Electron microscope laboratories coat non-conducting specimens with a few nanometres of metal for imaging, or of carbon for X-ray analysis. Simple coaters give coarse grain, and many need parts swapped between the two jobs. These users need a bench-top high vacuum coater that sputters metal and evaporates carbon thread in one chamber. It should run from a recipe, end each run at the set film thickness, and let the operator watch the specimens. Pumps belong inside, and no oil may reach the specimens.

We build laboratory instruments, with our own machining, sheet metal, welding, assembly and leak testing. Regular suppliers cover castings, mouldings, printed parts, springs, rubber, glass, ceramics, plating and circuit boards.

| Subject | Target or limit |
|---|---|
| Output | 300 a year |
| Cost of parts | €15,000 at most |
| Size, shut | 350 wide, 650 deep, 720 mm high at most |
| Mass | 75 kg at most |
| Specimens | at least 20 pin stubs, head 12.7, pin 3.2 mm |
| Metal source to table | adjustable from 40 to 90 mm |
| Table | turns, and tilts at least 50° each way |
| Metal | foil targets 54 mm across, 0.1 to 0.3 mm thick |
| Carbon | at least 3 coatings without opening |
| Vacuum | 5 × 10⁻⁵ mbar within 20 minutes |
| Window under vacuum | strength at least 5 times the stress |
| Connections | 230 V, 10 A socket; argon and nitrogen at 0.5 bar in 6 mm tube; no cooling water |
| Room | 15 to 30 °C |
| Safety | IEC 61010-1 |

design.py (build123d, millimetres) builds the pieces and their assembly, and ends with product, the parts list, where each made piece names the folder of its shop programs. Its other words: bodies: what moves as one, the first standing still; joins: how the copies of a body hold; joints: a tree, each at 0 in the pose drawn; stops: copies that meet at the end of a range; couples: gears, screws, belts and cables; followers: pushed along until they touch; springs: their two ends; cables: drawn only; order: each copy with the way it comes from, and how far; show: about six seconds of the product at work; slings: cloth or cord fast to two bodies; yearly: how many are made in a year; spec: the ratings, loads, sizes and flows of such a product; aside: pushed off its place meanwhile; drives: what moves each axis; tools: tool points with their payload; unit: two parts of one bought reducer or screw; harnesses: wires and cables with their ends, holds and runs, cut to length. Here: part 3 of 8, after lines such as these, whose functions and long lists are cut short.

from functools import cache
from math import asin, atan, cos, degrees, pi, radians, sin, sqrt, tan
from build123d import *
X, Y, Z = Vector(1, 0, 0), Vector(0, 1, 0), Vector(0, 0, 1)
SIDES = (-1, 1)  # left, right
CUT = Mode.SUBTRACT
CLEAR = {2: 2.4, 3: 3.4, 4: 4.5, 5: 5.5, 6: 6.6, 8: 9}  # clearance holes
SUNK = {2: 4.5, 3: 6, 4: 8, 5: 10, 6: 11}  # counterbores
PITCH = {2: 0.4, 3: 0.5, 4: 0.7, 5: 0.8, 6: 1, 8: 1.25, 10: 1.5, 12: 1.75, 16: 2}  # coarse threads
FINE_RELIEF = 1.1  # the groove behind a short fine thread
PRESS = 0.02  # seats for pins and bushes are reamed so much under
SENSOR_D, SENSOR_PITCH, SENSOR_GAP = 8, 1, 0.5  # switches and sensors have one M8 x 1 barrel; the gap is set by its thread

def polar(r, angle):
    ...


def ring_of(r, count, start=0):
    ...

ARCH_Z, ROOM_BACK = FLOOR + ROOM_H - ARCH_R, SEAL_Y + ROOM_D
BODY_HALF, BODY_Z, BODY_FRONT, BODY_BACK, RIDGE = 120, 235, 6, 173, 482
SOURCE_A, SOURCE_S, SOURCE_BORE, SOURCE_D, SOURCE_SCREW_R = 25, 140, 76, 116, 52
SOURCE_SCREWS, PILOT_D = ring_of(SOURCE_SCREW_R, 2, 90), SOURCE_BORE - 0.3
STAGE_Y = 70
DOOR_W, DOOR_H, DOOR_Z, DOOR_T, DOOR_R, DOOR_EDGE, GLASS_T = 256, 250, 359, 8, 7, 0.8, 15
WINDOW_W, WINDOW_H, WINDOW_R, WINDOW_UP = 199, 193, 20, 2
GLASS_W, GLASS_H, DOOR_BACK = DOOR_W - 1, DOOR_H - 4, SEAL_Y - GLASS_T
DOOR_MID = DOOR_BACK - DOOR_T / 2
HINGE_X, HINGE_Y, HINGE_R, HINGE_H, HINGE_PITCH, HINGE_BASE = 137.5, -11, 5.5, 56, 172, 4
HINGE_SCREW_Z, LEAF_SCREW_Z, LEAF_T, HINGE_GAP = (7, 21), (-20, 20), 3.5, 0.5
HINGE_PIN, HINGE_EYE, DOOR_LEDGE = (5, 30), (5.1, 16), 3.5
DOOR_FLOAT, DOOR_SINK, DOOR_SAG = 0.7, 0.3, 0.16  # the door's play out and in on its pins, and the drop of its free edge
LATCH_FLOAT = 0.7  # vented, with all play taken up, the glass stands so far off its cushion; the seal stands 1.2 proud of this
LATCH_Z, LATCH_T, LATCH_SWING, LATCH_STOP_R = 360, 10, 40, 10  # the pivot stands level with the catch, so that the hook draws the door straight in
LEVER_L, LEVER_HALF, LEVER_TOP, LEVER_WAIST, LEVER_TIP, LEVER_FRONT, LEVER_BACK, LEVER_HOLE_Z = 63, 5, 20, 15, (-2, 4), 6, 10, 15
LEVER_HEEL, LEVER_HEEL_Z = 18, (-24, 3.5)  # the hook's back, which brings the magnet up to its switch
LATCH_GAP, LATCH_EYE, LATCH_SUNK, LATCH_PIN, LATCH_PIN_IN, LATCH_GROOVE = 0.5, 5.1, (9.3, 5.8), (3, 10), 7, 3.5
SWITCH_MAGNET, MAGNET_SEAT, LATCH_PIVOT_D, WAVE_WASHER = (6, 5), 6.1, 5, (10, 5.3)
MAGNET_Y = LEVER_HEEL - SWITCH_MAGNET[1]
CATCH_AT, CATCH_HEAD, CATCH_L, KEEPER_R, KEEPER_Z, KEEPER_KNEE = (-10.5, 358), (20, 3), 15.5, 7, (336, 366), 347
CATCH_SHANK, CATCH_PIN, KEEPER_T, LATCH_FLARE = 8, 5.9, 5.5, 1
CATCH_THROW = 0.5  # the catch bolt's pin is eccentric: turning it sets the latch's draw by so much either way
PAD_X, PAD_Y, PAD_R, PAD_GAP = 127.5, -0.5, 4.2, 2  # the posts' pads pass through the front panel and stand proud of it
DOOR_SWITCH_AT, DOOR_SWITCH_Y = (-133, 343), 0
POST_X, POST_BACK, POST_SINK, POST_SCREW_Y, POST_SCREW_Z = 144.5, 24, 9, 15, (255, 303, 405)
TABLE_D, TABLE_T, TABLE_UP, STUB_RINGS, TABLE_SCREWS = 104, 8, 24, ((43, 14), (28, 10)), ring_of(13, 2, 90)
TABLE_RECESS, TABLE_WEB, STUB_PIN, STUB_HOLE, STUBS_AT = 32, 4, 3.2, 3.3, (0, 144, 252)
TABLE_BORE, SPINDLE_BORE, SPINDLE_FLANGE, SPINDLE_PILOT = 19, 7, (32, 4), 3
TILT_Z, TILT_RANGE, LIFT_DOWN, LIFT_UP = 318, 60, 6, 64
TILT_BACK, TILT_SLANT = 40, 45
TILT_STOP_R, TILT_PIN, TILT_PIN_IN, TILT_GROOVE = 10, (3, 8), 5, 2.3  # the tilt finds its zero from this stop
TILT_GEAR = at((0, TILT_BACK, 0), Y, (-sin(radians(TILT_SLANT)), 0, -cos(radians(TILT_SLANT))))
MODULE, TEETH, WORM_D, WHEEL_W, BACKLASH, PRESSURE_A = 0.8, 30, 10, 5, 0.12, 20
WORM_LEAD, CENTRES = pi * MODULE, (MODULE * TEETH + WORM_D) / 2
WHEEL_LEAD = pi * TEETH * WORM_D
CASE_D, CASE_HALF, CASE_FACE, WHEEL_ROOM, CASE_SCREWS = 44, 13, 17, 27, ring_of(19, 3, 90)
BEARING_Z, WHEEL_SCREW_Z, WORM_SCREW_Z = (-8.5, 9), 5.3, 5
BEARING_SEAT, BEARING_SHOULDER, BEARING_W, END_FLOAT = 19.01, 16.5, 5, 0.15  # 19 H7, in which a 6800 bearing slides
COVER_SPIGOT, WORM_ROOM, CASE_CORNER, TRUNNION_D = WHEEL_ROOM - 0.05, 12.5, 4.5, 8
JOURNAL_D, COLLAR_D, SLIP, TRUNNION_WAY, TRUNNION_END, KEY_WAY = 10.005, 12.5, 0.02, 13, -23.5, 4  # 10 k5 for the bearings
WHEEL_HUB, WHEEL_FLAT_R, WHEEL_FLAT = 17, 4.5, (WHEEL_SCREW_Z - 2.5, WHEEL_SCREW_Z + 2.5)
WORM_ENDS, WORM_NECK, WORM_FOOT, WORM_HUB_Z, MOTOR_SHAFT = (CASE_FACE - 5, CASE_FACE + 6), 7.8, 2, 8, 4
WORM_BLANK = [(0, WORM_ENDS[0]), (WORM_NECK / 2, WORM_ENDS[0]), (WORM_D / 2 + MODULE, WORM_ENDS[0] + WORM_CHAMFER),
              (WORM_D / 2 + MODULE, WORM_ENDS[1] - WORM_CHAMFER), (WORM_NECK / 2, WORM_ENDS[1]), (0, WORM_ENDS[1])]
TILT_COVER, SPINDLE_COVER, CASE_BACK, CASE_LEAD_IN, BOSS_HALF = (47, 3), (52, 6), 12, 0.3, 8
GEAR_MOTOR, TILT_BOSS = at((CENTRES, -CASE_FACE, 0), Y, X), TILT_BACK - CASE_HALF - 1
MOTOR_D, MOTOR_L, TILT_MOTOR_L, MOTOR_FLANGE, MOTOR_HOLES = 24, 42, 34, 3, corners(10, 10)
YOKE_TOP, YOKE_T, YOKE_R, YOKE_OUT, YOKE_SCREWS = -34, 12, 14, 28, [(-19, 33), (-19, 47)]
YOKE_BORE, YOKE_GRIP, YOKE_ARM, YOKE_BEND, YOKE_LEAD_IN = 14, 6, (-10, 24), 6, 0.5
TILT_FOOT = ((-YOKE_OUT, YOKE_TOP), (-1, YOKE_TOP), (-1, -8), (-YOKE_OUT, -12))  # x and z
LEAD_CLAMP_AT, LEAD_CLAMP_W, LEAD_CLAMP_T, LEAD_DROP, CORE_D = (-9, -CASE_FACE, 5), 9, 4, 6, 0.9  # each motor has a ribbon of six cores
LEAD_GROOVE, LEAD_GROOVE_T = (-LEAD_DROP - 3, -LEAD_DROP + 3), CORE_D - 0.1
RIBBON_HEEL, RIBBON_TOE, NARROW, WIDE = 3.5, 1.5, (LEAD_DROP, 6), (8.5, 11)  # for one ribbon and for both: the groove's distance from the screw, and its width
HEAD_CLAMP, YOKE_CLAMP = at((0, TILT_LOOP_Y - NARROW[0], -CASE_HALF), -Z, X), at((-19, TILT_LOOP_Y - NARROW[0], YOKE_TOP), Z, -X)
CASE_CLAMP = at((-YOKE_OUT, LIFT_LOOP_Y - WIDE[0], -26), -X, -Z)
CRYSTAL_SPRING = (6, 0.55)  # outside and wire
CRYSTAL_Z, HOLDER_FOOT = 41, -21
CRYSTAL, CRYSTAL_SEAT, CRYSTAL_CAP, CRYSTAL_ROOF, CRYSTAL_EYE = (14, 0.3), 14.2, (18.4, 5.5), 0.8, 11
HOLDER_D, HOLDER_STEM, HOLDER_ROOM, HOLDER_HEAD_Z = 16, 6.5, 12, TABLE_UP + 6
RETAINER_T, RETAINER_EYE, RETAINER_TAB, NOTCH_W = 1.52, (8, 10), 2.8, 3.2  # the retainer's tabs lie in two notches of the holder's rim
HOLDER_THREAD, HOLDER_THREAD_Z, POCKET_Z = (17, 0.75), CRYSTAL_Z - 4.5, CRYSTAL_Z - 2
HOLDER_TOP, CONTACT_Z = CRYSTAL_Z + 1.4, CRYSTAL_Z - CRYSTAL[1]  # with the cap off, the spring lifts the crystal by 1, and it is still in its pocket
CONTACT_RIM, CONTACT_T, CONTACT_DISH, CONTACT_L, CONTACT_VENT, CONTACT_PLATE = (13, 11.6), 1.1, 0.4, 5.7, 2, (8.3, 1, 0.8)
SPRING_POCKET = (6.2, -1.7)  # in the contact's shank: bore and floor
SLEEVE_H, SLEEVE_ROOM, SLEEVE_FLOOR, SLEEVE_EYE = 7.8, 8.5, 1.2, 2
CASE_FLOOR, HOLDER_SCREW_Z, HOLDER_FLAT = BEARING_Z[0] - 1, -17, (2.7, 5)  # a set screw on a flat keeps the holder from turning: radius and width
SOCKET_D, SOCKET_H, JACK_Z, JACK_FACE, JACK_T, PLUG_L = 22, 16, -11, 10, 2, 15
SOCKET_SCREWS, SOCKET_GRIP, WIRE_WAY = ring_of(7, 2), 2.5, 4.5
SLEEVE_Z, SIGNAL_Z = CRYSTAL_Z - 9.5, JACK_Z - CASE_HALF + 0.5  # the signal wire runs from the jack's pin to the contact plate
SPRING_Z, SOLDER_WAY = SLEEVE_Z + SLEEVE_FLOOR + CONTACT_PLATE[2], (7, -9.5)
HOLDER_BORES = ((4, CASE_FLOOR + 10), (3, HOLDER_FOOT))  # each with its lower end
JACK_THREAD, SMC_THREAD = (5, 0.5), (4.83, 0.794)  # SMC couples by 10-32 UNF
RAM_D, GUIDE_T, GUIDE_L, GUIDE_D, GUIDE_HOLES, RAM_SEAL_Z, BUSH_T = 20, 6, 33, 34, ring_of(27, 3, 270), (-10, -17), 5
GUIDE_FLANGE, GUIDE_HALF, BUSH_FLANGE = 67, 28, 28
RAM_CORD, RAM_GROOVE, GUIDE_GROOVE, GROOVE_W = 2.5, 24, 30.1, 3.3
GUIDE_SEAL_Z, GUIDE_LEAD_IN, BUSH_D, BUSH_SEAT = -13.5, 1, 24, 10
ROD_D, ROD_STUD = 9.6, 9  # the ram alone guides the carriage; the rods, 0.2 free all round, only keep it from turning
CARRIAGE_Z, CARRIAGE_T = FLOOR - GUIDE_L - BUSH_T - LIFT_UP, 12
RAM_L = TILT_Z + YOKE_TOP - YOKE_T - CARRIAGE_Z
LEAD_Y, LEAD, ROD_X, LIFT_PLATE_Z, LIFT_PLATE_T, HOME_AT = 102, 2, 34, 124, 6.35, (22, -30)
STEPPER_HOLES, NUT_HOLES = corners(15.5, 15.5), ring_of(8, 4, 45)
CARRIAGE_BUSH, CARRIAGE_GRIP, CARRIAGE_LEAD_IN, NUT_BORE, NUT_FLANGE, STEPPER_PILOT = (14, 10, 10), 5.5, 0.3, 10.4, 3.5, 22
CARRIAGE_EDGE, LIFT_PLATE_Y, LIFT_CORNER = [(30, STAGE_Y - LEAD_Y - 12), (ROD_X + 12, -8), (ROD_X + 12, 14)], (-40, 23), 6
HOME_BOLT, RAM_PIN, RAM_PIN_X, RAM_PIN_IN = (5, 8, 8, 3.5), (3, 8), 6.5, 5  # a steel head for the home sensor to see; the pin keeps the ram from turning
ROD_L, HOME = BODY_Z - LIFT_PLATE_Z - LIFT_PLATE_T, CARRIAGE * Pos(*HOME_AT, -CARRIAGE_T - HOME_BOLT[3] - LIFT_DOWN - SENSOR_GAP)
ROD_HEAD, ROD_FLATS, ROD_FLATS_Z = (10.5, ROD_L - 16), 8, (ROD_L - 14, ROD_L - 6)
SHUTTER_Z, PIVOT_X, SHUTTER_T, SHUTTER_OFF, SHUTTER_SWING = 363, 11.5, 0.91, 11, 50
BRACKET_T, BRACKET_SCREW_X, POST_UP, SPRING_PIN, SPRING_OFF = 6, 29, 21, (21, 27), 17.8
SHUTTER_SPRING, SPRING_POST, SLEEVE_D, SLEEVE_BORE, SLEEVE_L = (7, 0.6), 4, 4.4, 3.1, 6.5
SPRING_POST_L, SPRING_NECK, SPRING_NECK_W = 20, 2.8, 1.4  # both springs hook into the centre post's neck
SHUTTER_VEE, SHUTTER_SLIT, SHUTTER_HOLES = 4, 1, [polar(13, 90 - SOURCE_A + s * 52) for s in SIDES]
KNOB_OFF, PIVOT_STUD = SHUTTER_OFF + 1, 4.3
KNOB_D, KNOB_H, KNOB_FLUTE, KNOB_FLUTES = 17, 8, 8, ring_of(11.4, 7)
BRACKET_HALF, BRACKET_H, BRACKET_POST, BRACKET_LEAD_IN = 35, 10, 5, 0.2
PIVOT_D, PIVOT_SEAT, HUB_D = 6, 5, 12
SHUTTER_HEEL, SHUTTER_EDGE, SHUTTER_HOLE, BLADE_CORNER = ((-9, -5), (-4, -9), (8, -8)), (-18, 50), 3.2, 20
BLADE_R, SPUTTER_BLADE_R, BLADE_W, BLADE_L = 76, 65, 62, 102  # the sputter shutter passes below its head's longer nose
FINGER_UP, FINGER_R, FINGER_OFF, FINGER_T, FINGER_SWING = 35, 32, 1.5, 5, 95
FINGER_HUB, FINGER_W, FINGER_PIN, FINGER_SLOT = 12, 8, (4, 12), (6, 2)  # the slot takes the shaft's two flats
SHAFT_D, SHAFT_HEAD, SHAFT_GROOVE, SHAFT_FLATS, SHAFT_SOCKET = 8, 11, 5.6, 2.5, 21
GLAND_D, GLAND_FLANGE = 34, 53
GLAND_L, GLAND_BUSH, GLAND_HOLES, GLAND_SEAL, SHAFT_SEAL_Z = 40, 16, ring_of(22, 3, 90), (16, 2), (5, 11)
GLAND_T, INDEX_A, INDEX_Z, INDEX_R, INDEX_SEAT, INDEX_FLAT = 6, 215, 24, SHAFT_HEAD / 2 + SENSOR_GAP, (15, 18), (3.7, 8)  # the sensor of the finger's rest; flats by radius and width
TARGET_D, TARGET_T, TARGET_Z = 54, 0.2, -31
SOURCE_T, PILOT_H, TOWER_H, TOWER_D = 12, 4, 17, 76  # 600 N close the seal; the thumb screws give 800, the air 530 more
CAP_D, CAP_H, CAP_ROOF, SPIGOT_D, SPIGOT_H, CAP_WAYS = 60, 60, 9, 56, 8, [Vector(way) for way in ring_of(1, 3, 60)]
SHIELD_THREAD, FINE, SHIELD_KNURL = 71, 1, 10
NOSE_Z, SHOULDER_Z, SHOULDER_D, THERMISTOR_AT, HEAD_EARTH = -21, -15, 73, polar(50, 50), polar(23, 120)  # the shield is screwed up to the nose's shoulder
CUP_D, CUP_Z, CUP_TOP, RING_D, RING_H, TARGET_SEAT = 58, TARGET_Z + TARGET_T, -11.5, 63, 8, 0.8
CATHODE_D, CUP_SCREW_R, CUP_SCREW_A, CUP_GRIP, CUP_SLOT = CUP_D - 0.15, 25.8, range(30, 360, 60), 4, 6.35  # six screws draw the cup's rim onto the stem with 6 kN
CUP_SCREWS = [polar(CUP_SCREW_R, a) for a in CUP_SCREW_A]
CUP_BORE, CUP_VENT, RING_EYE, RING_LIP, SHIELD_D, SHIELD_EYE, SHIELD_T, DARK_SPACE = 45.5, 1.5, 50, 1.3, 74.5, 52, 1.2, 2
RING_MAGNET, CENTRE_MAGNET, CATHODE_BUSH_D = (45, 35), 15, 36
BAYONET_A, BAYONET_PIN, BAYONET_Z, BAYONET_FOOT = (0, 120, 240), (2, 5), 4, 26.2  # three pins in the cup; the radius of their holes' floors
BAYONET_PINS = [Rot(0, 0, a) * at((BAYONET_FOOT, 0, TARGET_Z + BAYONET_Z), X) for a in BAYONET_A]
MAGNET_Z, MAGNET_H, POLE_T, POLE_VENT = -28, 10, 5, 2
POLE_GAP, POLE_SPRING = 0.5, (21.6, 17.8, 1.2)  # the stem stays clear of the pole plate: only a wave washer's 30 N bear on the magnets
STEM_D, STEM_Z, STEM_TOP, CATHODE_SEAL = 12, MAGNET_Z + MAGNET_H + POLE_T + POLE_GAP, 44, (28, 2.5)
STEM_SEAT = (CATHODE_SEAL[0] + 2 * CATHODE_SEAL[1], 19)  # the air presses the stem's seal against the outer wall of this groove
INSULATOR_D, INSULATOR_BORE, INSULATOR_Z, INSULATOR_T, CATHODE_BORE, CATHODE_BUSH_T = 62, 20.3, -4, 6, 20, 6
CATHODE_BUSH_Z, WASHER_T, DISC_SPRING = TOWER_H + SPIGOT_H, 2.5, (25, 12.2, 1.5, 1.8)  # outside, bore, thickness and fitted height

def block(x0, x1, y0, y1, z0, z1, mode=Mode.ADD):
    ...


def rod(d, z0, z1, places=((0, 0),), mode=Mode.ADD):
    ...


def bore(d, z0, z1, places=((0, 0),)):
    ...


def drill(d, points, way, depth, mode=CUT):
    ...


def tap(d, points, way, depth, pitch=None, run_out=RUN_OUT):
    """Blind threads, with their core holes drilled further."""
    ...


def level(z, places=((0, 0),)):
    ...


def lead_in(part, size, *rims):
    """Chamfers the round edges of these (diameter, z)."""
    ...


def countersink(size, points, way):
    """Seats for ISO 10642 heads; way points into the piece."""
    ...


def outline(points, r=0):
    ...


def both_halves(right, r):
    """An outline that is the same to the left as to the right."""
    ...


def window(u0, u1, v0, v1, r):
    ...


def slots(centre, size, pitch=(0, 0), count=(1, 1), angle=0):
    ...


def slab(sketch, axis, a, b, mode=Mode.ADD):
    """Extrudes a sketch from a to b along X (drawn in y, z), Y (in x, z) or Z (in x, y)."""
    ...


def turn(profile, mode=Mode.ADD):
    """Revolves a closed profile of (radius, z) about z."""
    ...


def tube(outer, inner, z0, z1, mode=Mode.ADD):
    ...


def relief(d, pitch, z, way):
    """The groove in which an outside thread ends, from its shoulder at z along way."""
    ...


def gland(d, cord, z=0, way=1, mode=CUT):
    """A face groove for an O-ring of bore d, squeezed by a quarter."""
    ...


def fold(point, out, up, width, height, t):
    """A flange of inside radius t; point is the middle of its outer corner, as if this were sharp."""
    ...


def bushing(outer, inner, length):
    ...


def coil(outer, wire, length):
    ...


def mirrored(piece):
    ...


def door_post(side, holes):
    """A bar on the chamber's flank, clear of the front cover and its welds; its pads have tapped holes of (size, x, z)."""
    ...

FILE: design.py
def make_latch_post():
    """Its pad ends in the latch's keeper, so that the hook's pull reaches the chamber through solid metal and dowels."""
    (y, z), (low, high), r = CATCH_AT, KEEPER_Z, KEEPER_R
    with BuildPart() as part:
        door_post(-1, [])
        with BuildSketch(Plane.YZ.offset(-POST_X)) as keeper:
            add(outline([(PAD_Y, low), (PAD_Y, high), (y - r, high), (y - r, z - r), (-r, KEEPER_KNEE), (-r, low)]))
            fillet([*keeper.vertices().group_by(Axis.X)[0], keeper.vertices().sort_by_distance((-r, KEEPER_KNEE))[0]], 4.5)
        extrude(amount=KEEPER_T, dir=X)
        drill(CATCH_SHANK, [(-POST_X, y, z)], X, KEEPER_T)
        drill(3, [(KEEPER_T / 2 - POST_X, y, z)], Z, high - z)  # the catch bolt's set screw
        drill(SENSOR_D, [(DOOR_SWITCH_AT[0], PAD_Y, DOOR_SWITCH_AT[1])], Y, POST_BACK - PAD_Y)
    return part.part

def make_door_frame():
    with BuildPart() as part:
        with BuildSketch(Plane.XZ):
            RectangleRounded(DOOR_W, DOOR_H, DOOR_R)
            with Locations((0, WINDOW_UP)):
                RectangleRounded(WINDOW_W, WINDOW_H, WINDOW_R, mode=CUT)
        extrude(amount=DOOR_T / 2, both=True)
        chamfer(part.faces().sort_by(Axis.Y)[0].edges(), DOOR_EDGE)
        block(-WINDOW_W / 2, WINDOW_W / 2, DOOR_T / 2, DOOR_T / 2 + DOOR_LEDGE, -DOOR_H / 2, -GLASS_H / 2)  # the glass stands on this ledge
        tap(3, [(DOOR_W / 2, 0, s * HINGE_PITCH / 2 + z) for s in SIDES for z in LEAF_SCREW_Z], -X, 9)
        tap(4, [(-DOOR_W / 2, 0, LATCH_Z - DOOR_Z)], X, 11)
        drill(LATCH_PIN[0] - PRESS, [(-DOOR_W / 2, 0, LATCH_Z - DOOR_Z - LATCH_STOP_R)], X, LATCH_PIN_IN)
    return part.part


def make_door_glass():
    with BuildPart() as part:
        with BuildSketch():
            RectangleRounded(GLASS_W, GLASS_H, DOOR_R)
        extrude(amount=GLASS_T)
    return part.part


def make_hinge_block():
    face = -HINGE_Y - HINGE_BASE
    with BuildPart() as part:
        rod(2 * HINGE_R, -HINGE_H / 2, -HINGE_GAP / 2)
        block(-HINGE_R, HINGE_R, 0, face, -HINGE_H / 2, -HINGE_GAP / 2)
        block(-HINGE_R, HINGE_R, face, PAD_Y - HINGE_Y, -HINGE_H / 2, HINGE_H / 2)
        bore(HINGE_PIN[0] - PRESS, -HINGE_PIN[1] / 2, 0)
        lead_in(part, 0.3, (HINGE_PIN[0] - PRESS, -HINGE_GAP / 2))
        drill(CLEAR[4], [(0, face, z) for z in HINGE_SCREW_Z], Y, HINGE_BASE)
        countersink(4, [(0, face, z) for z in HINGE_SCREW_Z], Y)
    return part.part


def make_hinge_leaf():
    edge, front, (wide, deep) = DOOR_W / 2 - HINGE_X, DOOR_BACK - DOOR_T - HINGE_Y, HINGE_EYE
    with BuildPart() as part:
        block(edge, edge + LEAF_T, front, HINGE_R, -HINGE_H / 2, HINGE_H / 2)
        rod(2 * HINGE_R, HINGE_GAP / 2, HINGE_H / 2)
        slab(outline([(edge, front), (0, front), (HINGE_R, -8), (HINGE_R, 0), (0, 0), (0, HINGE_R), (edge, HINGE_R)]), Z, HINGE_GAP / 2, HINGE_H / 2)
        slab(slots((0, (DOOR_FLOAT - DOOR_SINK) / 2), (wide + DOOR_FLOAT + DOOR_SINK, wide), angle=90), Z, 0, deep, CUT)
        drill(CLEAR[3], [(edge, DOOR_MID - HINGE_Y, z) for z in LEAF_SCREW_Z], X, LEAF_T)
        drill(SUNK[3], [(edge + LEAF_T, DOOR_MID - HINGE_Y, z) for z in LEAF_SCREW_Z], X, 12)
    return part.part


def make_latch_lever():
    """Hangs on the door's edge; its hook rises behind the catch bolt's pin, and the flare at its tip draws the glass onto the seal."""
    catch = Vector(CATCH_AT[0] - DOOR_MID, CATCH_AT[1] + CATCH_THROW - LATCH_Z)
    aim, tip = degrees(atan(catch.Y / catch.X)), LEVER_HEEL_Z[1]
    inner = catch.length - CATCH_PIN / 2 - CATCH_THROW - 0.3
    flank = (catch + Vector(LATCH_FLOAT, DOOR_SAG)).length + (CATCH_PIN + LATCH_PIVOT_D - LATCH_EYE) / 2
    middle, wide, mouth = (inner + flank) / 2, flank - inner, flank + LATCH_FLARE
    with BuildPart() as part:
        with BuildSketch(Plane.YZ.offset(-LATCH_GAP)) as side:
            add(outline([(-LEVER_FRONT, LEVER_TOP), (-LEVER_HALF, -LEVER_WAIST), *[(y, -LEVER_L) for y in LEVER_TIP], (LEVER_HALF, LEVER_HEEL_Z[0]),
                         *[(LEVER_HEEL, z) for z in LEVER_HEEL_Z], (LEVER_BACK, tip), (LEVER_BACK, LEVER_TOP)]))
            wide_corners = [side.vertices().sort_by_distance(corner)[0] for corner in ((LEVER_HALF, LEVER_HEEL_Z[0]), (LEVER_BACK, LEVER_TOP))]
            fillet([corner for corner in side.vertices() if corner not in wide_corners], 1.5)
            fillet([side.vertices().sort_by_distance(corner)[0] for corner in wide_corners], 3)
            with BuildLine(mode=Mode.PRIVATE) as track:
                CenterArc((0, 0), middle, aim - 2, LATCH_SWING + 2)
            SlotArc(track.wire(), wide, mode=CUT)
            add(slots(Vector(polar(middle, aim + LATCH_SWING)) + Vector(polar(wide, LATCH_SWING)), (3 * wide, wide), angle=LATCH_SWING), mode=CUT)  # the pin's way out
            add(outline([polar(middle, aim + 3), polar(flank, aim + 3), (sqrt(mouth ** 2 - tip ** 2), tip), (middle, tip)]), mode=CUT)
        extrude(amount=LATCH_T, dir=-X)
        with BuildSketch(Plane.YZ):  # the stop pin's groove
            with BuildLine(mode=Mode.PRIVATE) as track:
                CenterArc((0, 0), LATCH_STOP_R, -90, LATCH_SWING)
            SlotArc(track.wire(), LATCH_PIN[0] + 0.2)
        extrude(amount=LATCH_GROOVE, dir=-X, mode=CUT)
        drill(LATCH_EYE, [(0, 0, 0), (0, 0, LEVER_HOLE_Z)], -X, LATCH_T + 1)
        drill(LATCH_SUNK[0], [(-LATCH_SUNK[1], 0, 0)], -X, LATCH_T)
        drill(MAGNET_SEAT, [(DOOR_SWITCH_AT[0] + DOOR_W / 2, MAGNET_Y, DOOR_SWITCH_AT[1] - LATCH_Z)], Y, SWITCH_MAGNET[1])  # the interlock's magnet
    return part.part


def make_catch_bolt():
    """Its shank is locked in the keeper; its eccentric pin takes the latch's hook."""
    (head, high), shank = CATCH_HEAD, CATCH_SHANK - 1.5 * SLIP
    with BuildPart() as part:
        rod(head, 0, high)
        rod(shank, -KEEPER_T, 0)
        rod(CATCH_PIN, -CATCH_L, 0, [(CATCH_THROW, 0)])
        lead_in(part, 0.5, (head, 0), (head, high))
    return part.part


# ---------------------------------------------------------------- stage: lift
def make_ram_guide():
    spigot = GUIDE_D - 0.1
    with BuildPart() as part:
        rod(GUIDE_FLANGE, 0, GUIDE_T)
        rod(spigot, -GUIDE_L, 0)
        bore(RAM_D + 0.2, -GUIDE_L, GUIDE_T)
        bore(BUSH_D, GUIDE_T - BUSH_SEAT, GUIDE_T)
        bore(BUSH_D, -GUIDE_L, BUSH_SEAT - GUIDE_L)
        lead_in(part, 1, (GUIDE_FLANGE, GUIDE_T), (spigot, -GUIDE_L))
        lead_in(part, 0.5, (BUSH_D, GUIDE_T), (BUSH_D, -GUIDE_L))
        for z in RAM_SEAL_Z:
            bore(RAM_GROOVE, z - GROOVE_W / 2, z + GROOVE_W / 2)
        tube(GUIDE_D, GUIDE_GROOVE, GUIDE_SEAL_Z - GROOVE_W / 2, GUIDE_SEAL_Z + GROOVE_W / 2, CUT)
        block(-GUIDE_HALF, GUIDE_HALF, -GUIDE_FLANGE, GUIDE_FLANGE, -GUIDE_L, GUIDE_T, Mode.INTERSECT)
        bore(CLEAR[4], 0, GUIDE_T, GUIDE_HOLES)
    return part.part


def make_ram_bush():
    seat, end = BUSH_D + 2 * PRESS, 0.5 - BUSH_SEAT
    with BuildPart() as part:
        rod(BUSH_FLANGE, 0, BUSH_T)
        rod(seat, end, 0)
        bore(RAM_D, end, BUSH_T)
        lead_in(part, 0.5, (BUSH_FLANGE, BUSH_T), (seat, end), (RAM_D, end), (RAM_D, BUSH_T))
    return part.part


def make_ram():
    r, spigot, top = (RAM_D - 0.06) / 2, YOKE_BORE - 0.04, RAM_L + YOKE_T - 0.5
    with BuildPart() as part:
        turn([(0, 0), (r, 0), (r, RAM_L - RAM_CORD), (r - 0.8, RAM_L), (0, RAM_L)])  # the taper opens the seals
        rod(spigot, RAM_L, top)
        lead_in(part, 0.8, (2 * r, 0), (spigot, top))
        drill(4, [(0, -YOKE_BORE / 2, RAM_L + YOKE_T / 2)], Y, YOKE_BORE)
        tap(6, level(0), Z, 14)
        bore(RAM_PIN[0] - PRESS, 0, RAM_PIN_IN, [(RAM_PIN_X, 0)])
    return part.part


def make_lift_carriage():
    ram, seat = (0, STAGE_Y - LEAD_Y), CARRIAGE_BUSH[0] - PRESS
    with BuildPart() as part:
        slab(both_halves(CARRIAGE_EDGE, LIFT_CORNER), Z, -CARRIAGE_T, 0)
        bore(seat, -CARRIAGE_T, 0, ring_of(ROD_X, 2))
        lead_in(part, CARRIAGE_LEAD_IN, (seat, 0))
        bore(NUT_BORE, -CARRIAGE_T, 0)
        bore(3, -CARRIAGE_T, 0, NUT_HOLES)
        bore(CLEAR[6], -CARRIAGE_T, 0, [ram])
        bore(SUNK[6], -CARRIAGE_T, -CARRIAGE_GRIP, [ram])
        bore(CLEAR[RAM_PIN[0]], RAM_PIN_IN - RAM_PIN[1] - 0.5, 0, [(RAM_PIN_X, ram[1])])
        bore(HOME_BOLT[0], -CARRIAGE_T, 0, [HOME_AT])
    return part.part


def make_guide_rod():
    with BuildPart() as part:
        rod(ROD_D, 0, ROD_L)
        rod(*ROD_HEAD, ROD_L)
        rod(6, ROD_L, ROD_L + ROD_STUD)
        lead_in(part, 0.6, (ROD_D, 0), (6, ROD_L + ROD_STUD))
        relief(6, PITCH[6], ROD_L, 1)
        tap(5, level(0), Z, 13)
        for s in SIDES:
            block(s * ROD_FLATS / 2, s * ROD_D, -ROD_D, ROD_D, *ROD_FLATS_Z, CUT)  # for a spanner
    return part.part


def make_lift_plate():
    with BuildPart() as part:
        slab(window(-ROD_X - 10, ROD_X + 10, *LIFT_PLATE_Y, LIFT_CORNER), Z, 0, LIFT_PLATE_T)
        bore(STEPPER_PILOT + 0.2, 0, LIFT_PLATE_T)  # NEMA 17
        bore(CLEAR[3], 0, LIFT_PLATE_T, STEPPER_HOLES)
        bore(CLEAR[5], 0, LIFT_PLATE_T, ring_of(ROD_X, 2))
        bore(SENSOR_D, 0, LIFT_PLATE_T, [HOME_AT])
    return part.part


def make_stage_yoke():
    back = TILT_BACK + CASE_HALF
    with BuildPart() as part:
        slab(outline([(YOKE_R, -YOKE_R), (YOKE_R, YOKE_R), YOKE_ARM, (YOKE_ARM[0], back), (-YOKE_OUT, back), (-YOKE_OUT, YOKE_BEND), (-YOKE_R, -YOKE_R)], 4), Z, -YOKE_T, 0)
        bore(YOKE_BORE, -YOKE_T, 0)
        lead_in(part, YOKE_LEAD_IN, (YOKE_BORE, -YOKE_T))
        drill(CLEAR[4], [(0, 0, -YOKE_T / 2)], -Y, YOKE_R)
        bore(CLEAR[4], -YOKE_T, 0, YOKE_SCREWS)
        bore(SUNK[4], -YOKE_T, -YOKE_GRIP, YOKE_SCREWS)
        bore(3, -YOKE_T, 0, [tuple(YOKE_CLAMP.position)[:2]])
    return part.part


# ---------------------------------------------------------------- stage: tilt and rotation
def gear_case(lug):
    """A worm drive's case and the lug that carries it: wheel room, bearing seat, worm bore and tapped holes."""
    with BuildPart() as part:
        with BuildSketch() as plan:
            Circle(CASE_D / 2)
            add(window(0, CENTRES + CASE_HALF, -CASE_FACE, CASE_BACK, 0))
            add(lug)
            add(window(-CASE_D, CASE_D, -CASE_D, -CASE_FACE, 0), mode=CUT)  # the motor's face
            fillet([v for v in plan.vertices() if abs(Vector(v).length - CASE_D / 2) < 0.001 and v.Y > 1 - CASE_FACE], CASE_CORNER)
        extrude(amount=CASE_HALF, both=True)
        bore(WHEEL_ROOM, BEARING_Z[0] + BEARING_W, CASE_HALF)
        bore(BEARING_SEAT, BEARING_Z[0], 0)
        bore(BEARING_SHOULDER, CASE_FLOOR, 0)
        lead_in(part, CASE_LEAD_IN, (WHEEL_ROOM, CASE_HALF), (BEARING_SEAT, BEARING_Z[0] + BEARING_W))
        tap(3, level(CASE_HALF, CASE_SCREWS), -Z, 8)
        with Locations(GEAR_MOTOR):
            bore(WORM_ROOM, 0, CASE_FACE + 8)
            tap(2, level(0, MOTOR_HOLES), Z, 4, run_out=1.6)
    return part.part


def make_tilt_case():
    foot = [TILT_GEAR.inverse() * Pos(x, TILT_BACK, z) for x, z in TILT_FOOT]
    case = gear_case(outline([(corner.position.X, corner.position.Y) for corner in foot[::-1]]))
    with BuildPart() as part:
        with Locations(TILT_GEAR):
            add(case)
            bore(TRUNNION_WAY, -CASE_HALF, 0)
            drill(KEY_WAY, [(0, 0, WHEEL_SCREW_Z)], -X, CASE_D / 2)  # way to the wheel's set screw
        block(-YOKE_OUT, CASE_D, 0, 2 * TILT_BACK, YOKE_TOP, CASE_D, Mode.INTERSECT)
        with BuildSketch(Plane.XZ.offset(CASE_HALF - TILT_BACK)):  # the stop pin's groove
            with BuildLine(mode=Mode.PRIVATE) as track:
                CenterArc((0, 0), TILT_STOP_R, -90 - TILT_RANGE, 2 * TILT_RANGE)
            SlotArc(track.wire(), TILT_PIN[0] + 0.2)
        extrude(amount=TILT_GROOVE, dir=Y, mode=CUT)
        tap(4, level(YOKE_TOP, YOKE_SCREWS), Z, 7.5, run_out=2)
        tap(3, [CASE_CLAMP.position], X, 7, run_out=1.5)
    return part.part


def gear_cover(d, t):
    """A cover whose spigot centres it in the wheel room and holds the upper bearing."""
    rod(d, CASE_HALF, CASE_HALF + t)
    rod(COVER_SPIGOT, BEARING_Z[1], CASE_HALF)
    bore(BEARING_SEAT, BEARING_Z[1], BEARING_Z[1] + BEARING_W + END_FLOAT)
    bore(BEARING_SHOULDER, CASE_HALF, CASE_HALF + t)
    bore(CLEAR[3], CASE_HALF, CASE_HALF + t, CASE_SCREWS)


def make_tilt_cover():
    d, top = TILT_COVER[0], CASE_HALF + TILT_COVER[1]
    with BuildPart() as part:
        gear_cover(*TILT_COVER)
        lead_in(part, CASE_LEAD_IN, (COVER_SPIGOT, BEARING_Z[1]), (BEARING_SEAT, BEARING_Z[1]), (d, top))
        countersink(3, level(top, CASE_SCREWS), -Z)
    return part.part


def wheel_flat():
    """The seat of the worm wheel's set screw."""
    block(-JOURNAL_D, -WHEEL_FLAT_R, -JOURNAL_D, JOURNAL_D, *WHEEL_FLAT, CUT)


def make_trunnion():
    top, stub, shoulder = BEARING_Z[1] + BEARING_W, TRUNNION_D + 2 * PRESS, TILT_BOSS - TILT_BACK
    with BuildPart() as part:
        rod(JOURNAL_D, BEARING_Z[0], top)
        rod(COLLAR_D, shoulder, BEARING_Z[0])
        rod(stub, TRUNNION_END, shoulder)
        lead_in(part, 0.5, (JOURNAL_D, top), (stub, TRUNNION_END))
        wheel_flat()
    return part.part


def make_spindle_case():
    case = gear_case(window(-BOSS_HALF, BOSS_HALF, 0, TILT_BOSS, 0))
    with BuildPart() as part:
        add(case)
        bore(HOLDER_STEM, -CASE_HALF, 0)
        bore(2, -CASE_HALF, CASE_FLOOR, SOCKET_SCREWS)
        drill(TRUNNION_D, [(0, TILT_BOSS, 0)], -Y, TILT_BOSS)
        drill(TILT_PIN[0] - PRESS, [(0, TILT_BOSS, -TILT_STOP_R)], -Y, TILT_PIN_IN)
        drill(3, [LEAD_CLAMP_AT], Y, CASE_FACE)
        tap(3, [HEAD_CLAMP.position], Z, 7, run_out=1.5)
    return part.part


def make_spindle_cover():
    d, top = SPINDLE_COVER[0], CASE_HALF + SPINDLE_COVER[1]
    with BuildPart() as part:
        gear_cover(*SPINDLE_COVER)
        lead_in(part, CASE_LEAD_IN, (COVER_SPIGOT, BEARING_Z[1]), (BEARING_SEAT, BEARING_Z[1]), (d, CASE_HALF), (d, top))
        bore(SUNK[3], CASE_HALF + TILT_COVER[1], top, CASE_SCREWS)
    return part.part


def ribbon_clamp(groove, heel):
    with BuildPart() as part:
        slab(window(-LEAD_CLAMP_W / 2, LEAD_CLAMP_W / 2, groove[0] - RIBBON_TOE, heel, 1), Z, 0, LEAD_CLAMP_T)
        block(-LEAD_CLAMP_W, LEAD_CLAMP_W, *groove, 0, LEAD_GROOVE_T, CUT)
        bore(CLEAR[3], 0, LEAD_CLAMP_T)
    return part.part


def groove_edges(size):
    drop, wide = size
    return -drop - wide / 2, -drop + wide / 2


def make_lead_clamp():
    """Pinches the rotation motor's ribbon against the case."""
    return ribbon_clamp(LEAD_GROOVE, 7)


def make_narrow_ribbon_clamp():
    """One at each end of the tilt's loop."""
    return ribbon_clamp(groove_edges(NARROW), RIBBON_HEEL)


def make_wide_ribbon_clamp():
    """One at each end of the lift's loop, where both motors' ribbons lie edge to edge."""
    return ribbon_clamp(groove_edges(WIDE), RIBBON_HEEL)


def make_spindle():
    pilot, top, under = TABLE_BORE - 0.05, TABLE_UP + SPINDLE_PILOT, TABLE_UP - SPINDLE_FLANGE[1]
    with BuildPart() as part:
        rod(JOURNAL_D, BEARING_Z[0], TABLE_UP)
        rod(COLLAR_D, BEARING_Z[1] + BEARING_W, TABLE_UP)
        rod(SPINDLE_FLANGE[0], under, TABLE_UP)
        rod(pilot, TABLE_UP, top)
        lead_in(part, 0.5, (JOURNAL_D, BEARING_Z[0]), (pilot, top))
        bore(SPINDLE_BORE, BEARING_Z[0], top)
        bore(3, under, TABLE_UP, TABLE_SCREWS)
        wheel_flat()
    return part.part


def wheel_teeth():
    """Involute teeth, with a gap on +x."""
    pitch_r = MODULE * TEETH / 2
    base_r, root_r, tip_r = pitch_r * cos(radians(PRESSURE_A)), pitch_r - 1.25 * MODULE, pitch_r + MODULE
    roll = lambda r: sqrt(max((r / base_r) ** 2 - 1, 0))
    involute = lambda r: degrees(roll(r) - atan(roll(r)))
    half = lambda r: degrees((WORM_LEAD / 2 - BACKLASH) / 2 / pitch_r) + involute(pitch_r) - involute(r)
    with BuildSketch() as sketch:
        with BuildLine():
            for k in range(TEETH):
                a = 360 * (k + 0.5) / TEETH
                for s in SIDES:
                    Line(*[polar(r, a + s * half(r)) for r in (root_r, base_r)])
                    ThreePointArc(*[polar(r, a + s * half(r)) for r in (base_r, pitch_r, tip_r)])
                Line(*[polar(tip_r, a + s * half(tip_r)) for s in SIDES])
                Line(polar(root_r, a + half(root_r)), polar(root_r, a + 360 / TEETH - half(root_r)))
        make_face()
    return sketch.face()


def make_worm_wheel():
    twist, foot = 360 * WHEEL_W / WHEEL_LEAD, BEARING_Z[0] + BEARING_W
    with BuildPart() as part:
        add(Solid.extrude_linear_with_rotation(Pos(0, 0, -WHEEL_W / 2) * Rot(0, 0, -twist / 2) * wheel_teeth(), (0, 0, -WHEEL_W / 2), (0, 0, WHEEL_W), twist))
        rod(WHEEL_HUB, WHEEL_W / 2, BEARING_Z[1] - 1)
        rod(COLLAR_D, foot, BEARING_Z[1])
        bore(JOURNAL_D + SLIP, foot, BEARING_Z[1])
        lead_in(part, 0.2, (JOURNAL_D + SLIP, BEARING_Z[1]))
        drill(3, [(0, 0, WHEEL_SCREW_Z)], -X, WHEEL_HUB)
    return part.part


def make_worm():
    """One start, right hand; its lead angle of 4.6 degrees holds the tilt without current. It runs in PFPE vacuum grease."""
    r, flank = WORM_D / 2, tan(radians(PRESSURE_A))
    gap = [(r + h, s * (WORM_LEAD / 4 + h * flank)) for h, s in ((-1.25 * MODULE, -1), (1.2 * MODULE, -1), (1.2 * MODULE, 1), (-1.25 * MODULE, 1))]
    with BuildPart() as groove:
        with BuildLine():
            Helix(WORM_LEAD, WORM_LEAD, r)
        sweep(Plane.XZ * outline(gap), is_frenet=True)
    with BuildPart() as part:
        turn(WORM_BLANK)
        for k in range(-3, 3):
            add(Pos(0, 0, CASE_FACE + k * WORM_LEAD) * groove.part, mode=CUT)
        rod(WORM_NECK, WORM_HUB_Z, WORM_ENDS[0])
        rod(WORM_D + 2 * MODULE, WORM_FOOT, WORM_HUB_Z)
        bore(MOTOR_SHAFT + SLIP, WORM_FOOT, WORM_ENDS[1])
        drill(3, [(0, 0, WORM_SCREW_Z)], X, WORM_D)
    return part.part


def make_table():
    with BuildPart() as part:
        rod(TABLE_D, 0, TABLE_T)
        bore(TABLE_BORE, 0, TABLE_T)
        bore(TABLE_RECESS, TABLE_WEB, TABLE_T)
        lead_in(part, 0.6, (TABLE_D, 0), (TABLE_D, TABLE_T), (TABLE_BORE, 0))
        bore(CLEAR[3], 0, TABLE_WEB, TABLE_SCREWS)
        for r, count in STUB_RINGS:
            bore(STUB_HOLE, 0, TABLE_T, ring_of(r, count))  # for specimen stubs with 3.2 pins
    return part.part


def make_crystal_holder():
    """Stands still in the hollow spindle. The crystal drops into its pocket, and the retainer earths the crystal's front."""
    stem, (flat, wide) = HOLDER_STEM - 1.5 * SLIP, HOLDER_FLAT
    with BuildPart() as part:
        rod(stem, HOLDER_FOOT, HOLDER_TOP)
        rod(HOLDER_D, HOLDER_HEAD_Z, HOLDER_TOP)
        rod(HOLDER_THREAD[0], HOLDER_THREAD_Z, CRYSTAL_Z)
        bore(CRYSTAL_SEAT, POCKET_Z, HOLDER_TOP)  # seat for a 14 mm crystal
        bore(HOLDER_ROOM, SLEEVE_Z, HOLDER_TOP)
        for d, z in HOLDER_BORES:
            bore(d, z, HOLDER_TOP)
        lead_in(part, 0.3, (stem, HOLDER_FOOT), (HOLDER_D, HOLDER_HEAD_Z), (HOLDER_THREAD[0], CRYSTAL_Z))
        lead_in(part, 0.2, (CRYSTAL_SEAT, HOLDER_TOP))
        block(-HOLDER_D, HOLDER_D, -NOTCH_W / 2, NOTCH_W / 2, CRYSTAL_Z, HOLDER_TOP, CUT)  # for the retainer's tabs, and for tweezers
        block(-stem, stem, -stem, -flat, HOLDER_SCREW_Z - wide / 2, HOLDER_SCREW_Z + wide / 2, CUT)
    return part.part


def make_crystal_sleeve():
    d = HOLDER_ROOM - 0.1
    with BuildPart() as part:
        tube(d, SLEEVE_EYE, 0, SLEEVE_H)
        lead_in(part, 0.5, (d, 0))
        bore(SLEEVE_ROOM, SLEEVE_FLOOR, SLEEVE_H)
    return part.part


def make_contact_plate():
    """The signal wire is soldered into it, and the spring stands on it."""
    return bushing(*CONTACT_PLATE)


def make_crystal_spring():
    return coil(*CRYSTAL_SPRING, CONTACT_Z + SPRING_POCKET[1] - SPRING_Z)


def make_crystal_contact():
    """Slides in the insulating sleeve, and touches the crystal's back electrode only at its still rim."""
    shank = SLEEVE_ROOM - 0.1
    with BuildPart() as part:
        rod(CONTACT_RIM[0], -CONTACT_T, 0)
        rod(shank, -CONTACT_L, 0)
        bore(CONTACT_RIM[1], -CONTACT_DISH, 0)
        bore(CONTACT_VENT, -CONTACT_L, 0)
        bore(*SPRING_POCKET, -CONTACT_L)
        lead_in(part, 0.2, (shank, -CONTACT_L))
    return part.part


def make_crystal_retainer():
    """Lies on the crystal and can't turn, so that the cap doesn't scrub the electrode."""
    d, (eye, mouth) = CRYSTAL_SEAT - 0.3, RETAINER_EYE
    with BuildPart() as part:
        rod(HOLDER_D - 0.2, 0, RETAINER_T)
        block(-HOLDER_D, HOLDER_D, -RETAINER_TAB / 2, RETAINER_TAB / 2, 0, RETAINER_T, Mode.INTERSECT)
        rod(d, 0, RETAINER_T)
        bore(eye, 0, RETAINER_T)
        lead_in(part, (mouth - eye) / 2, (eye, RETAINER_T))
    return part.part


def make_crystal_cap():
    """Clamps the retainer's tabs in their notches."""
    (d, skirt), size = CRYSTAL_CAP, HOLDER_THREAD[0]
    with BuildPart() as part:
        tube(d, CRYSTAL_EYE, -skirt, CRYSTAL_ROOF)
        lead_in(part, 0.3, (d, CRYSTAL_ROOF), (CRYSTAL_EYE, CRYSTAL_ROOF))
        bore(size, -skirt, 0)
        bore(size + 0.1, -FINE_RELIEF, 0)
    return part.part

def make_signal_socket():
    """Screwed under the case, it holds the crystal holder and joins it to the screen of its cable: threads and seats are masked from the anodising."""
    with BuildPart() as part:
        rod(SOCKET_D, -SOCKET_H, 0)
        lead_in(part, 0.5, (SOCKET_D, -SOCKET_H))
        bore(HOLDER_STEM, HOLDER_FOOT + CASE_HALF, 0)
        bore(WIRE_WAY, -SOCKET_H, 0)
        bore(*SOLDER_WAY, -SOCKET_H)  # the iron reaches the jack's pin from below, and the holder pumps out here
        bore(CLEAR[2], -SOCKET_H, 0, SOCKET_SCREWS)
        bore(SUNK[2], -SOCKET_H, -SOCKET_GRIP, SOCKET_SCREWS)
        block(-SOCKET_D, SOCKET_D, -SOCKET_D, -JACK_FACE, -SOCKET_H, 0, CUT)
        tap(JACK_THREAD[0], [(0, -JACK_FACE, JACK_Z)], Y, 6, JACK_THREAD[1], run_out=6)
        drill(3, [(0, 0, HOLDER_SCREW_Z + CASE_HALF)], -Y, JACK_FACE)
    return part.part


# ---------------------------------------------------------------- shutters
def make_shutter_bracket():
    right = [(BRACKET_HALF, -BRACKET_H), (BRACKET_HALF, BRACKET_H), (BRACKET_POST, BRACKET_H), (BRACKET_POST, POST_UP + BRACKET_POST)]
    with BuildPart() as part:
        slab(both_halves(right, 2.5), Z, 0, BRACKET_T)
        bore(CLEAR[4], 0, BRACKET_T, ring_of(BRACKET_SCREW_X, 2))
        bore(PIVOT_SEAT, 0, BRACKET_T, ring_of(PIVOT_X, 2))
        bore(SPRING_POST - PRESS, 0, BRACKET_T, [(0, POST_UP)])
        lead_in(part, BRACKET_LEAD_IN, (PIVOT_SEAT, BRACKET_T), (SPRING_POST - PRESS, BRACKET_T))
    return part.part


def make_shutter_pivot():
    seat = PIVOT_SEAT + 1.5 * PRESS
    with BuildPart() as part:
        rod(seat, 0.5, BRACKET_T)
        rod(PIVOT_D - 0.05, BRACKET_T, KNOB_OFF)
        rod(4, KNOB_OFF, KNOB_OFF + PIVOT_STUD)
        lead_in(part, 0.4, (seat, 0.5), (4, KNOB_OFF + PIVOT_STUD))
        tube(4, 3, KNOB_OFF, KNOB_OFF + FINE_RELIEF, CUT)
    return part.part


def make_shutter_knob():
    with BuildPart() as part:
        rod(KNOB_D, 0, KNOB_H)
        bore(KNOB_FLUTE, 0, KNOB_H, KNOB_FLUTES)
        tap(4, level(0), Z, PIVOT_STUD + FINE_RELIEF, run_out=1.6)
    return part.part


def make_shutter_hub():
    return bushing(HUB_D, PIVOT_D, SHUTTER_OFF - BRACKET_T - 0.05)


@cache
def make_right_shutter(reach=BLADE_R):
    """A fan-shaped arm along the rear wall, with the blade folded forward under the source."""
    out, across = Vector(*polar(1, 90 - SOURCE_A)), Vector(*polar(1, -SOURCE_A))
    root, rise = out * (reach - 2 * SHUTTER_T), Vector(*polar(1, 90 - SHUTTER_VEE))
    rest = Vector(-PIVOT_X, POST_UP) + Vector(*polar(SPRING_POST / 2, -SHUTTER_VEE))  # where its edge lies on the stop pin
    low, high = (rest + rise * reach for reach in SHUTTER_EDGE)
    with BuildPart() as part:
        slab(outline([low, *SHUTTER_HEEL, root + across * BLADE_W / 2, root - across * BLADE_W / 2, high]), Z, 0, SHUTTER_T)
        fold(out * reach, out, Z, BLADE_W, BLADE_L, SHUTTER_T)
        fillet(part.edges().group_by(Axis.Z)[-1].sort_by(SortBy.LENGTH)[:2], BLADE_CORNER)
        bore(PIVOT_D + 0.2, 0, SHUTTER_T)
        bore(SHUTTER_HOLE, 0, SHUTTER_T, [(SPRING_PIN[0] - PIVOT_X, SPRING_PIN[1]), *SHUTTER_HOLES])
        for s, hole in zip(SIDES, SHUTTER_HOLES):  # each of the two holes is slit to the edge
            with Locations(Pos(*hole) * Rot(0, 0, 90 - SOURCE_A + s * 112)):
                block(0, 12, -SHUTTER_SLIT / 2, SHUTTER_SLIT / 2, 0, SHUTTER_T, CUT)
    return part.part


def make_left_shutter():
    return mirrored(make_right_shutter(SPUTTER_BLADE_R))


def make_hook_sleeve():
    return bushing(SLEEVE_D, SLEEVE_BORE, SLEEVE_L)


def make_shutter_stop_pin():  # DIN 1469
    with BuildPart() as part:
        rod(SPRING_POST, 0, SPRING_POST_L)
        tube(SPRING_POST, SPRING_NECK, SPRING_POST_L - 2 * SPRING_NECK_W, SPRING_POST_L - SPRING_NECK_W, CUT)
    return part.part


def spring_ends(side):
    """The hooks pass round the centre post's neck, where two lie side by side, and round the shutter's sleeve; in the shutters' frame."""
    wire = SHUTTER_SPRING[1]
    off = SPRING_OFF + side * wire / 2
    post, stud = Vector(0, POST_UP, off), Vector(side * SPRING_PIN[0], SPRING_PIN[1], off)
    way = (stud - post).normalized()
    return post - way * (SPRING_NECK + wire) / 2, stud + way * (SLEEVE_D + wire) / 2


def make_shutter_spring():
    start, end = spring_ends(1)
    return coil(*SHUTTER_SPRING, (end - start).length)


def make_shutter_finger():
    wide, deep = FINGER_SLOT
    with BuildPart() as part:
        with BuildSketch() as plan:
            Circle(FINGER_HUB / 2)
            add(slots((0, FINGER_R / 2), (FINGER_R + FINGER_W, FINGER_W), angle=90))
            fillet(plan.vertices().filter_by_position(Axis.Y, 1, FINGER_HUB / 2), 4)
        extrude(amount=FINGER_T)
        bore(CLEAR[3], 0, FINGER_T)
        block(-FINGER_HUB, FINGER_HUB, -wide / 2, wide / 2, 0, deep, CUT)
        bore(FINGER_PIN[0] - PRESS, 0, FINGER_T, [(0, FINGER_R)])
    return part.part


def make_shutter_shaft():
    d, tip, shoulder, end = SHAFT_D - 0.05, ROOM_BACK - BODY_BACK - FINGER_OFF - FINGER_SLOT[1], GLAND_BUSH + 0.1, GLAND_L - WORM_FOOT
    with BuildPart() as part:
        rod(d, tip, shoulder)
        rod(SHAFT_HEAD, shoulder, end)
        lead_in(part, 0.6, (d, tip), (SHAFT_HEAD, end))
        for z in SHAFT_SEAL_Z:
            tube(SHAFT_D, SHAFT_GROOVE, z - 1, z + 1, CUT)
        for s in SIDES:
            block(-d, d, s * (FINGER_SLOT[0] / 2 - 0.03), s * d, tip, tip + SHAFT_FLATS, CUT)
        tap(3, level(tip), Z, 8)
        bore(MOTOR_SHAFT + SLIP, GLAND_L - SHAFT_SOCKET, GLAND_L)
        drill(3, [(0, 0, GLAND_L - WORM_SCREW_Z)], X, SHAFT_HEAD)
        with Locations(Rot(0, 0, INDEX_A)):
            block(INDEX_FLAT[0], INDEX_R, -INDEX_R, INDEX_R, INDEX_Z - INDEX_FLAT[1] / 2, INDEX_Z + INDEX_FLAT[1] / 2, CUT)
    return part.part


def make_shutter_gland():
    r = SHAFT_D / 2
    with BuildPart() as part:
        rod(GLAND_FLANGE, 0, GLAND_T)
        rod(GLAND_D, GLAND_T, GLAND_L)
        turn([(0, 0), (r, 0), (r, GLAND_BUSH - 1.8), (r + 0.6, GLAND_BUSH), (0, GLAND_BUSH)], CUT)  # the taper closes the shaft's seals
        bore(WORM_ROOM, GLAND_BUSH, GLAND_L)
        lead_in(part, 0.4, (GLAND_FLANGE, 0), (GLAND_FLANGE, GLAND_T), (GLAND_D, GLAND_L), (WORM_ROOM, GLAND_L))
        gland(*GLAND_SEAL)
        bore(CLEAR[4], 0, GLAND_T, GLAND_HOLES)
        tap(2, level(GLAND_L, MOTOR_HOLES), -Z, 5)
        with Locations(Rot(0, 0, INDEX_A)):
            block(INDEX_SEAT[0], GLAND_L, -GLAND_L, GLAND_L, INDEX_Z - INDEX_SEAT[1] / 2, INDEX_Z + INDEX_SEAT[1] / 2, CUT)
            drill(SENSOR_D, [(0, 0, INDEX_Z)], X, INDEX_SEAT[0])
    return part.part


# ---------------------------------------------------------------- sources
def source_flange(height):
    """What both heads share: flange with its seal face, pilot, and the spigot to which the cap is screwed."""
    spigot = SPIGOT_D - 0.2
    rod(SOURCE_D, 0, SOURCE_T)
    rod(PILOT_D, -PILOT_H, 0)
    rod(spigot, SOURCE_T, height + SPIGOT_H)
    bore(CLEAR[5], 0, SOURCE_T, SOURCE_SCREWS)
    for way in CAP_WAYS:
        tap(3, [way * spigot / 2 + Z * (height + SPIGOT_H / 2)], -way, 7, run_out=1.5)
    return (SOURCE_D, 0), (SOURCE_D, SOURCE_T), (PILOT_D, -PILOT_H), (spigot, height + SPIGOT_H)


def make_sputter_flange():
    """Nickel plated, so that the shield's thread doesn't gall on it."""
    seat, floor = INSULATOR_D + 1, INSULATOR_Z + INSULATOR_T
    with BuildPart() as part:
        rims = source_flange(TOWER_H)
        rod(TOWER_D, SOURCE_T, TOWER_H)
        rod(SHOULDER_D, SHOULDER_Z, -PILOT_H)
        rod(SHIELD_THREAD, NOSE_Z, SHOULDER_Z)
        relief(SHIELD_THREAD, FINE, SHOULDER_Z, -1)
        bore(seat, NOSE_Z, floor)
        bore(CATHODE_BORE, 0, CATHODE_BUSH_Z)
        lead_in(part, 0.6, *rims, (SHIELD_THREAD, NOSE_Z), (seat, NOSE_Z), (CATHODE_BORE, floor))
        gland(*CATHODE_SEAL, floor)
        tap(4, [(*THERMISTOR_AT, SOURCE_T), (*HEAD_EARTH, CATHODE_BUSH_Z)], -Z, 8, run_out=1.5)
    return part.part


def make_cathode_insulator():
    """Aluminium nitride: holds off 1 kV, and leads the target's 75 W into flange and chamber with a rise of about 35 K."""
    return bushing(INSULATOR_D, INSULATOR_BORE, INSULATOR_T)


def make_cathode_bush():
    """Centres stem and insulator in the flange, and takes the nut's pull."""
    sleeve, end = CATHODE_BORE - 0.1, INSULATOR_Z + 1 - CATHODE_BUSH_Z
    with BuildPart() as part:
        rod(CATHODE_BUSH_D, 0, CATHODE_BUSH_T)
        rod(sleeve, end, 0)
        bore(STEM_D + 0.1, end, CATHODE_BUSH_T)
        lead_in(part, 0.6, (sleeve, end))
    return part.part


def make_cathode_stem():
    spigot = CUP_BORE - 0.05
    with BuildPart() as part:
        rod(spigot, STEM_Z, CUP_TOP)
        rod(CATHODE_D, CUP_TOP, INSULATOR_Z)
        rod(STEM_D, INSULATOR_Z, STEM_TOP)
        lead_in(part, 0.3, (spigot, STEM_Z), (CATHODE_D, INSULATOR_Z))
        lead_in(part, 1.1, (STEM_D, STEM_TOP))
        tube(*STEM_SEAT, INSULATOR_Z - 0.75 * CATHODE_SEAL[1], INSULATOR_Z, CUT)
        bore(CLEAR[3], CUP_TOP, INSULATOR_Z, CUP_SCREWS)
        for a in CUP_SCREW_A:
            slab(slots(polar(CUP_SCREW_R + CUP_SLOT / 2, a), (2 * CUP_SLOT, CUP_SLOT), angle=a), Z, CUP_TOP + CUP_GRIP, INSULATOR_Z, CUT)
        tap(4, level(STEM_TOP), -Z, 10)
    return part.part


def make_cathode_cup():
    """Its rim lies flat on the stem, and passes the target's 75 W on with a rise of about 3 K."""
    with BuildPart() as part:
        rod(TARGET_D, CUP_Z, CUP_TOP)
        rod(CATHODE_D, CUP_Z + TARGET_SEAT, CUP_TOP)
        lead_in(part, 0.6, (CATHODE_D, CUP_Z + TARGET_SEAT))
        bore(CUP_BORE, MAGNET_Z, CUP_TOP)
        lead_in(part, 0.3, (CUP_BORE, CUP_TOP))
        tap(3, level(CUP_TOP, CUP_SCREWS), -Z, 7)
        drill(CUP_VENT, [(0, 0, MAGNET_Z + MAGNET_H + POLE_T / 2)], X, CUP_D)  # vents the magnets' room
        with Locations(*BAYONET_PINS):
            bore(BAYONET_PIN[0] - PRESS, 0, BAYONET_PIN[1])
    return part.part


def make_pole_plate():
    d, between = CUP_BORE - 0.2, (RING_MAGNET[1] + CENTRE_MAGNET) / 4
    with BuildPart() as part:
        rod(d, 0, POLE_T)
        lead_in(part, 0.4, (d, 0), (d, POLE_T))
        tube(RING_MAGNET[1] - 0.4, CENTRE_MAGNET + 0.4, -1, 0)  # centres both magnets
        bore(POLE_SPRING[0] + 0.4, POLE_T + POLE_GAP - POLE_SPRING[2], POLE_T)
        bore(2 * POLE_VENT, -1, POLE_T, [(between, 0)])  # the room between the magnets pumps out by these two holes
        drill(POLE_VENT, [(between, 0, POLE_T / 2)], X, d)
    return part.part
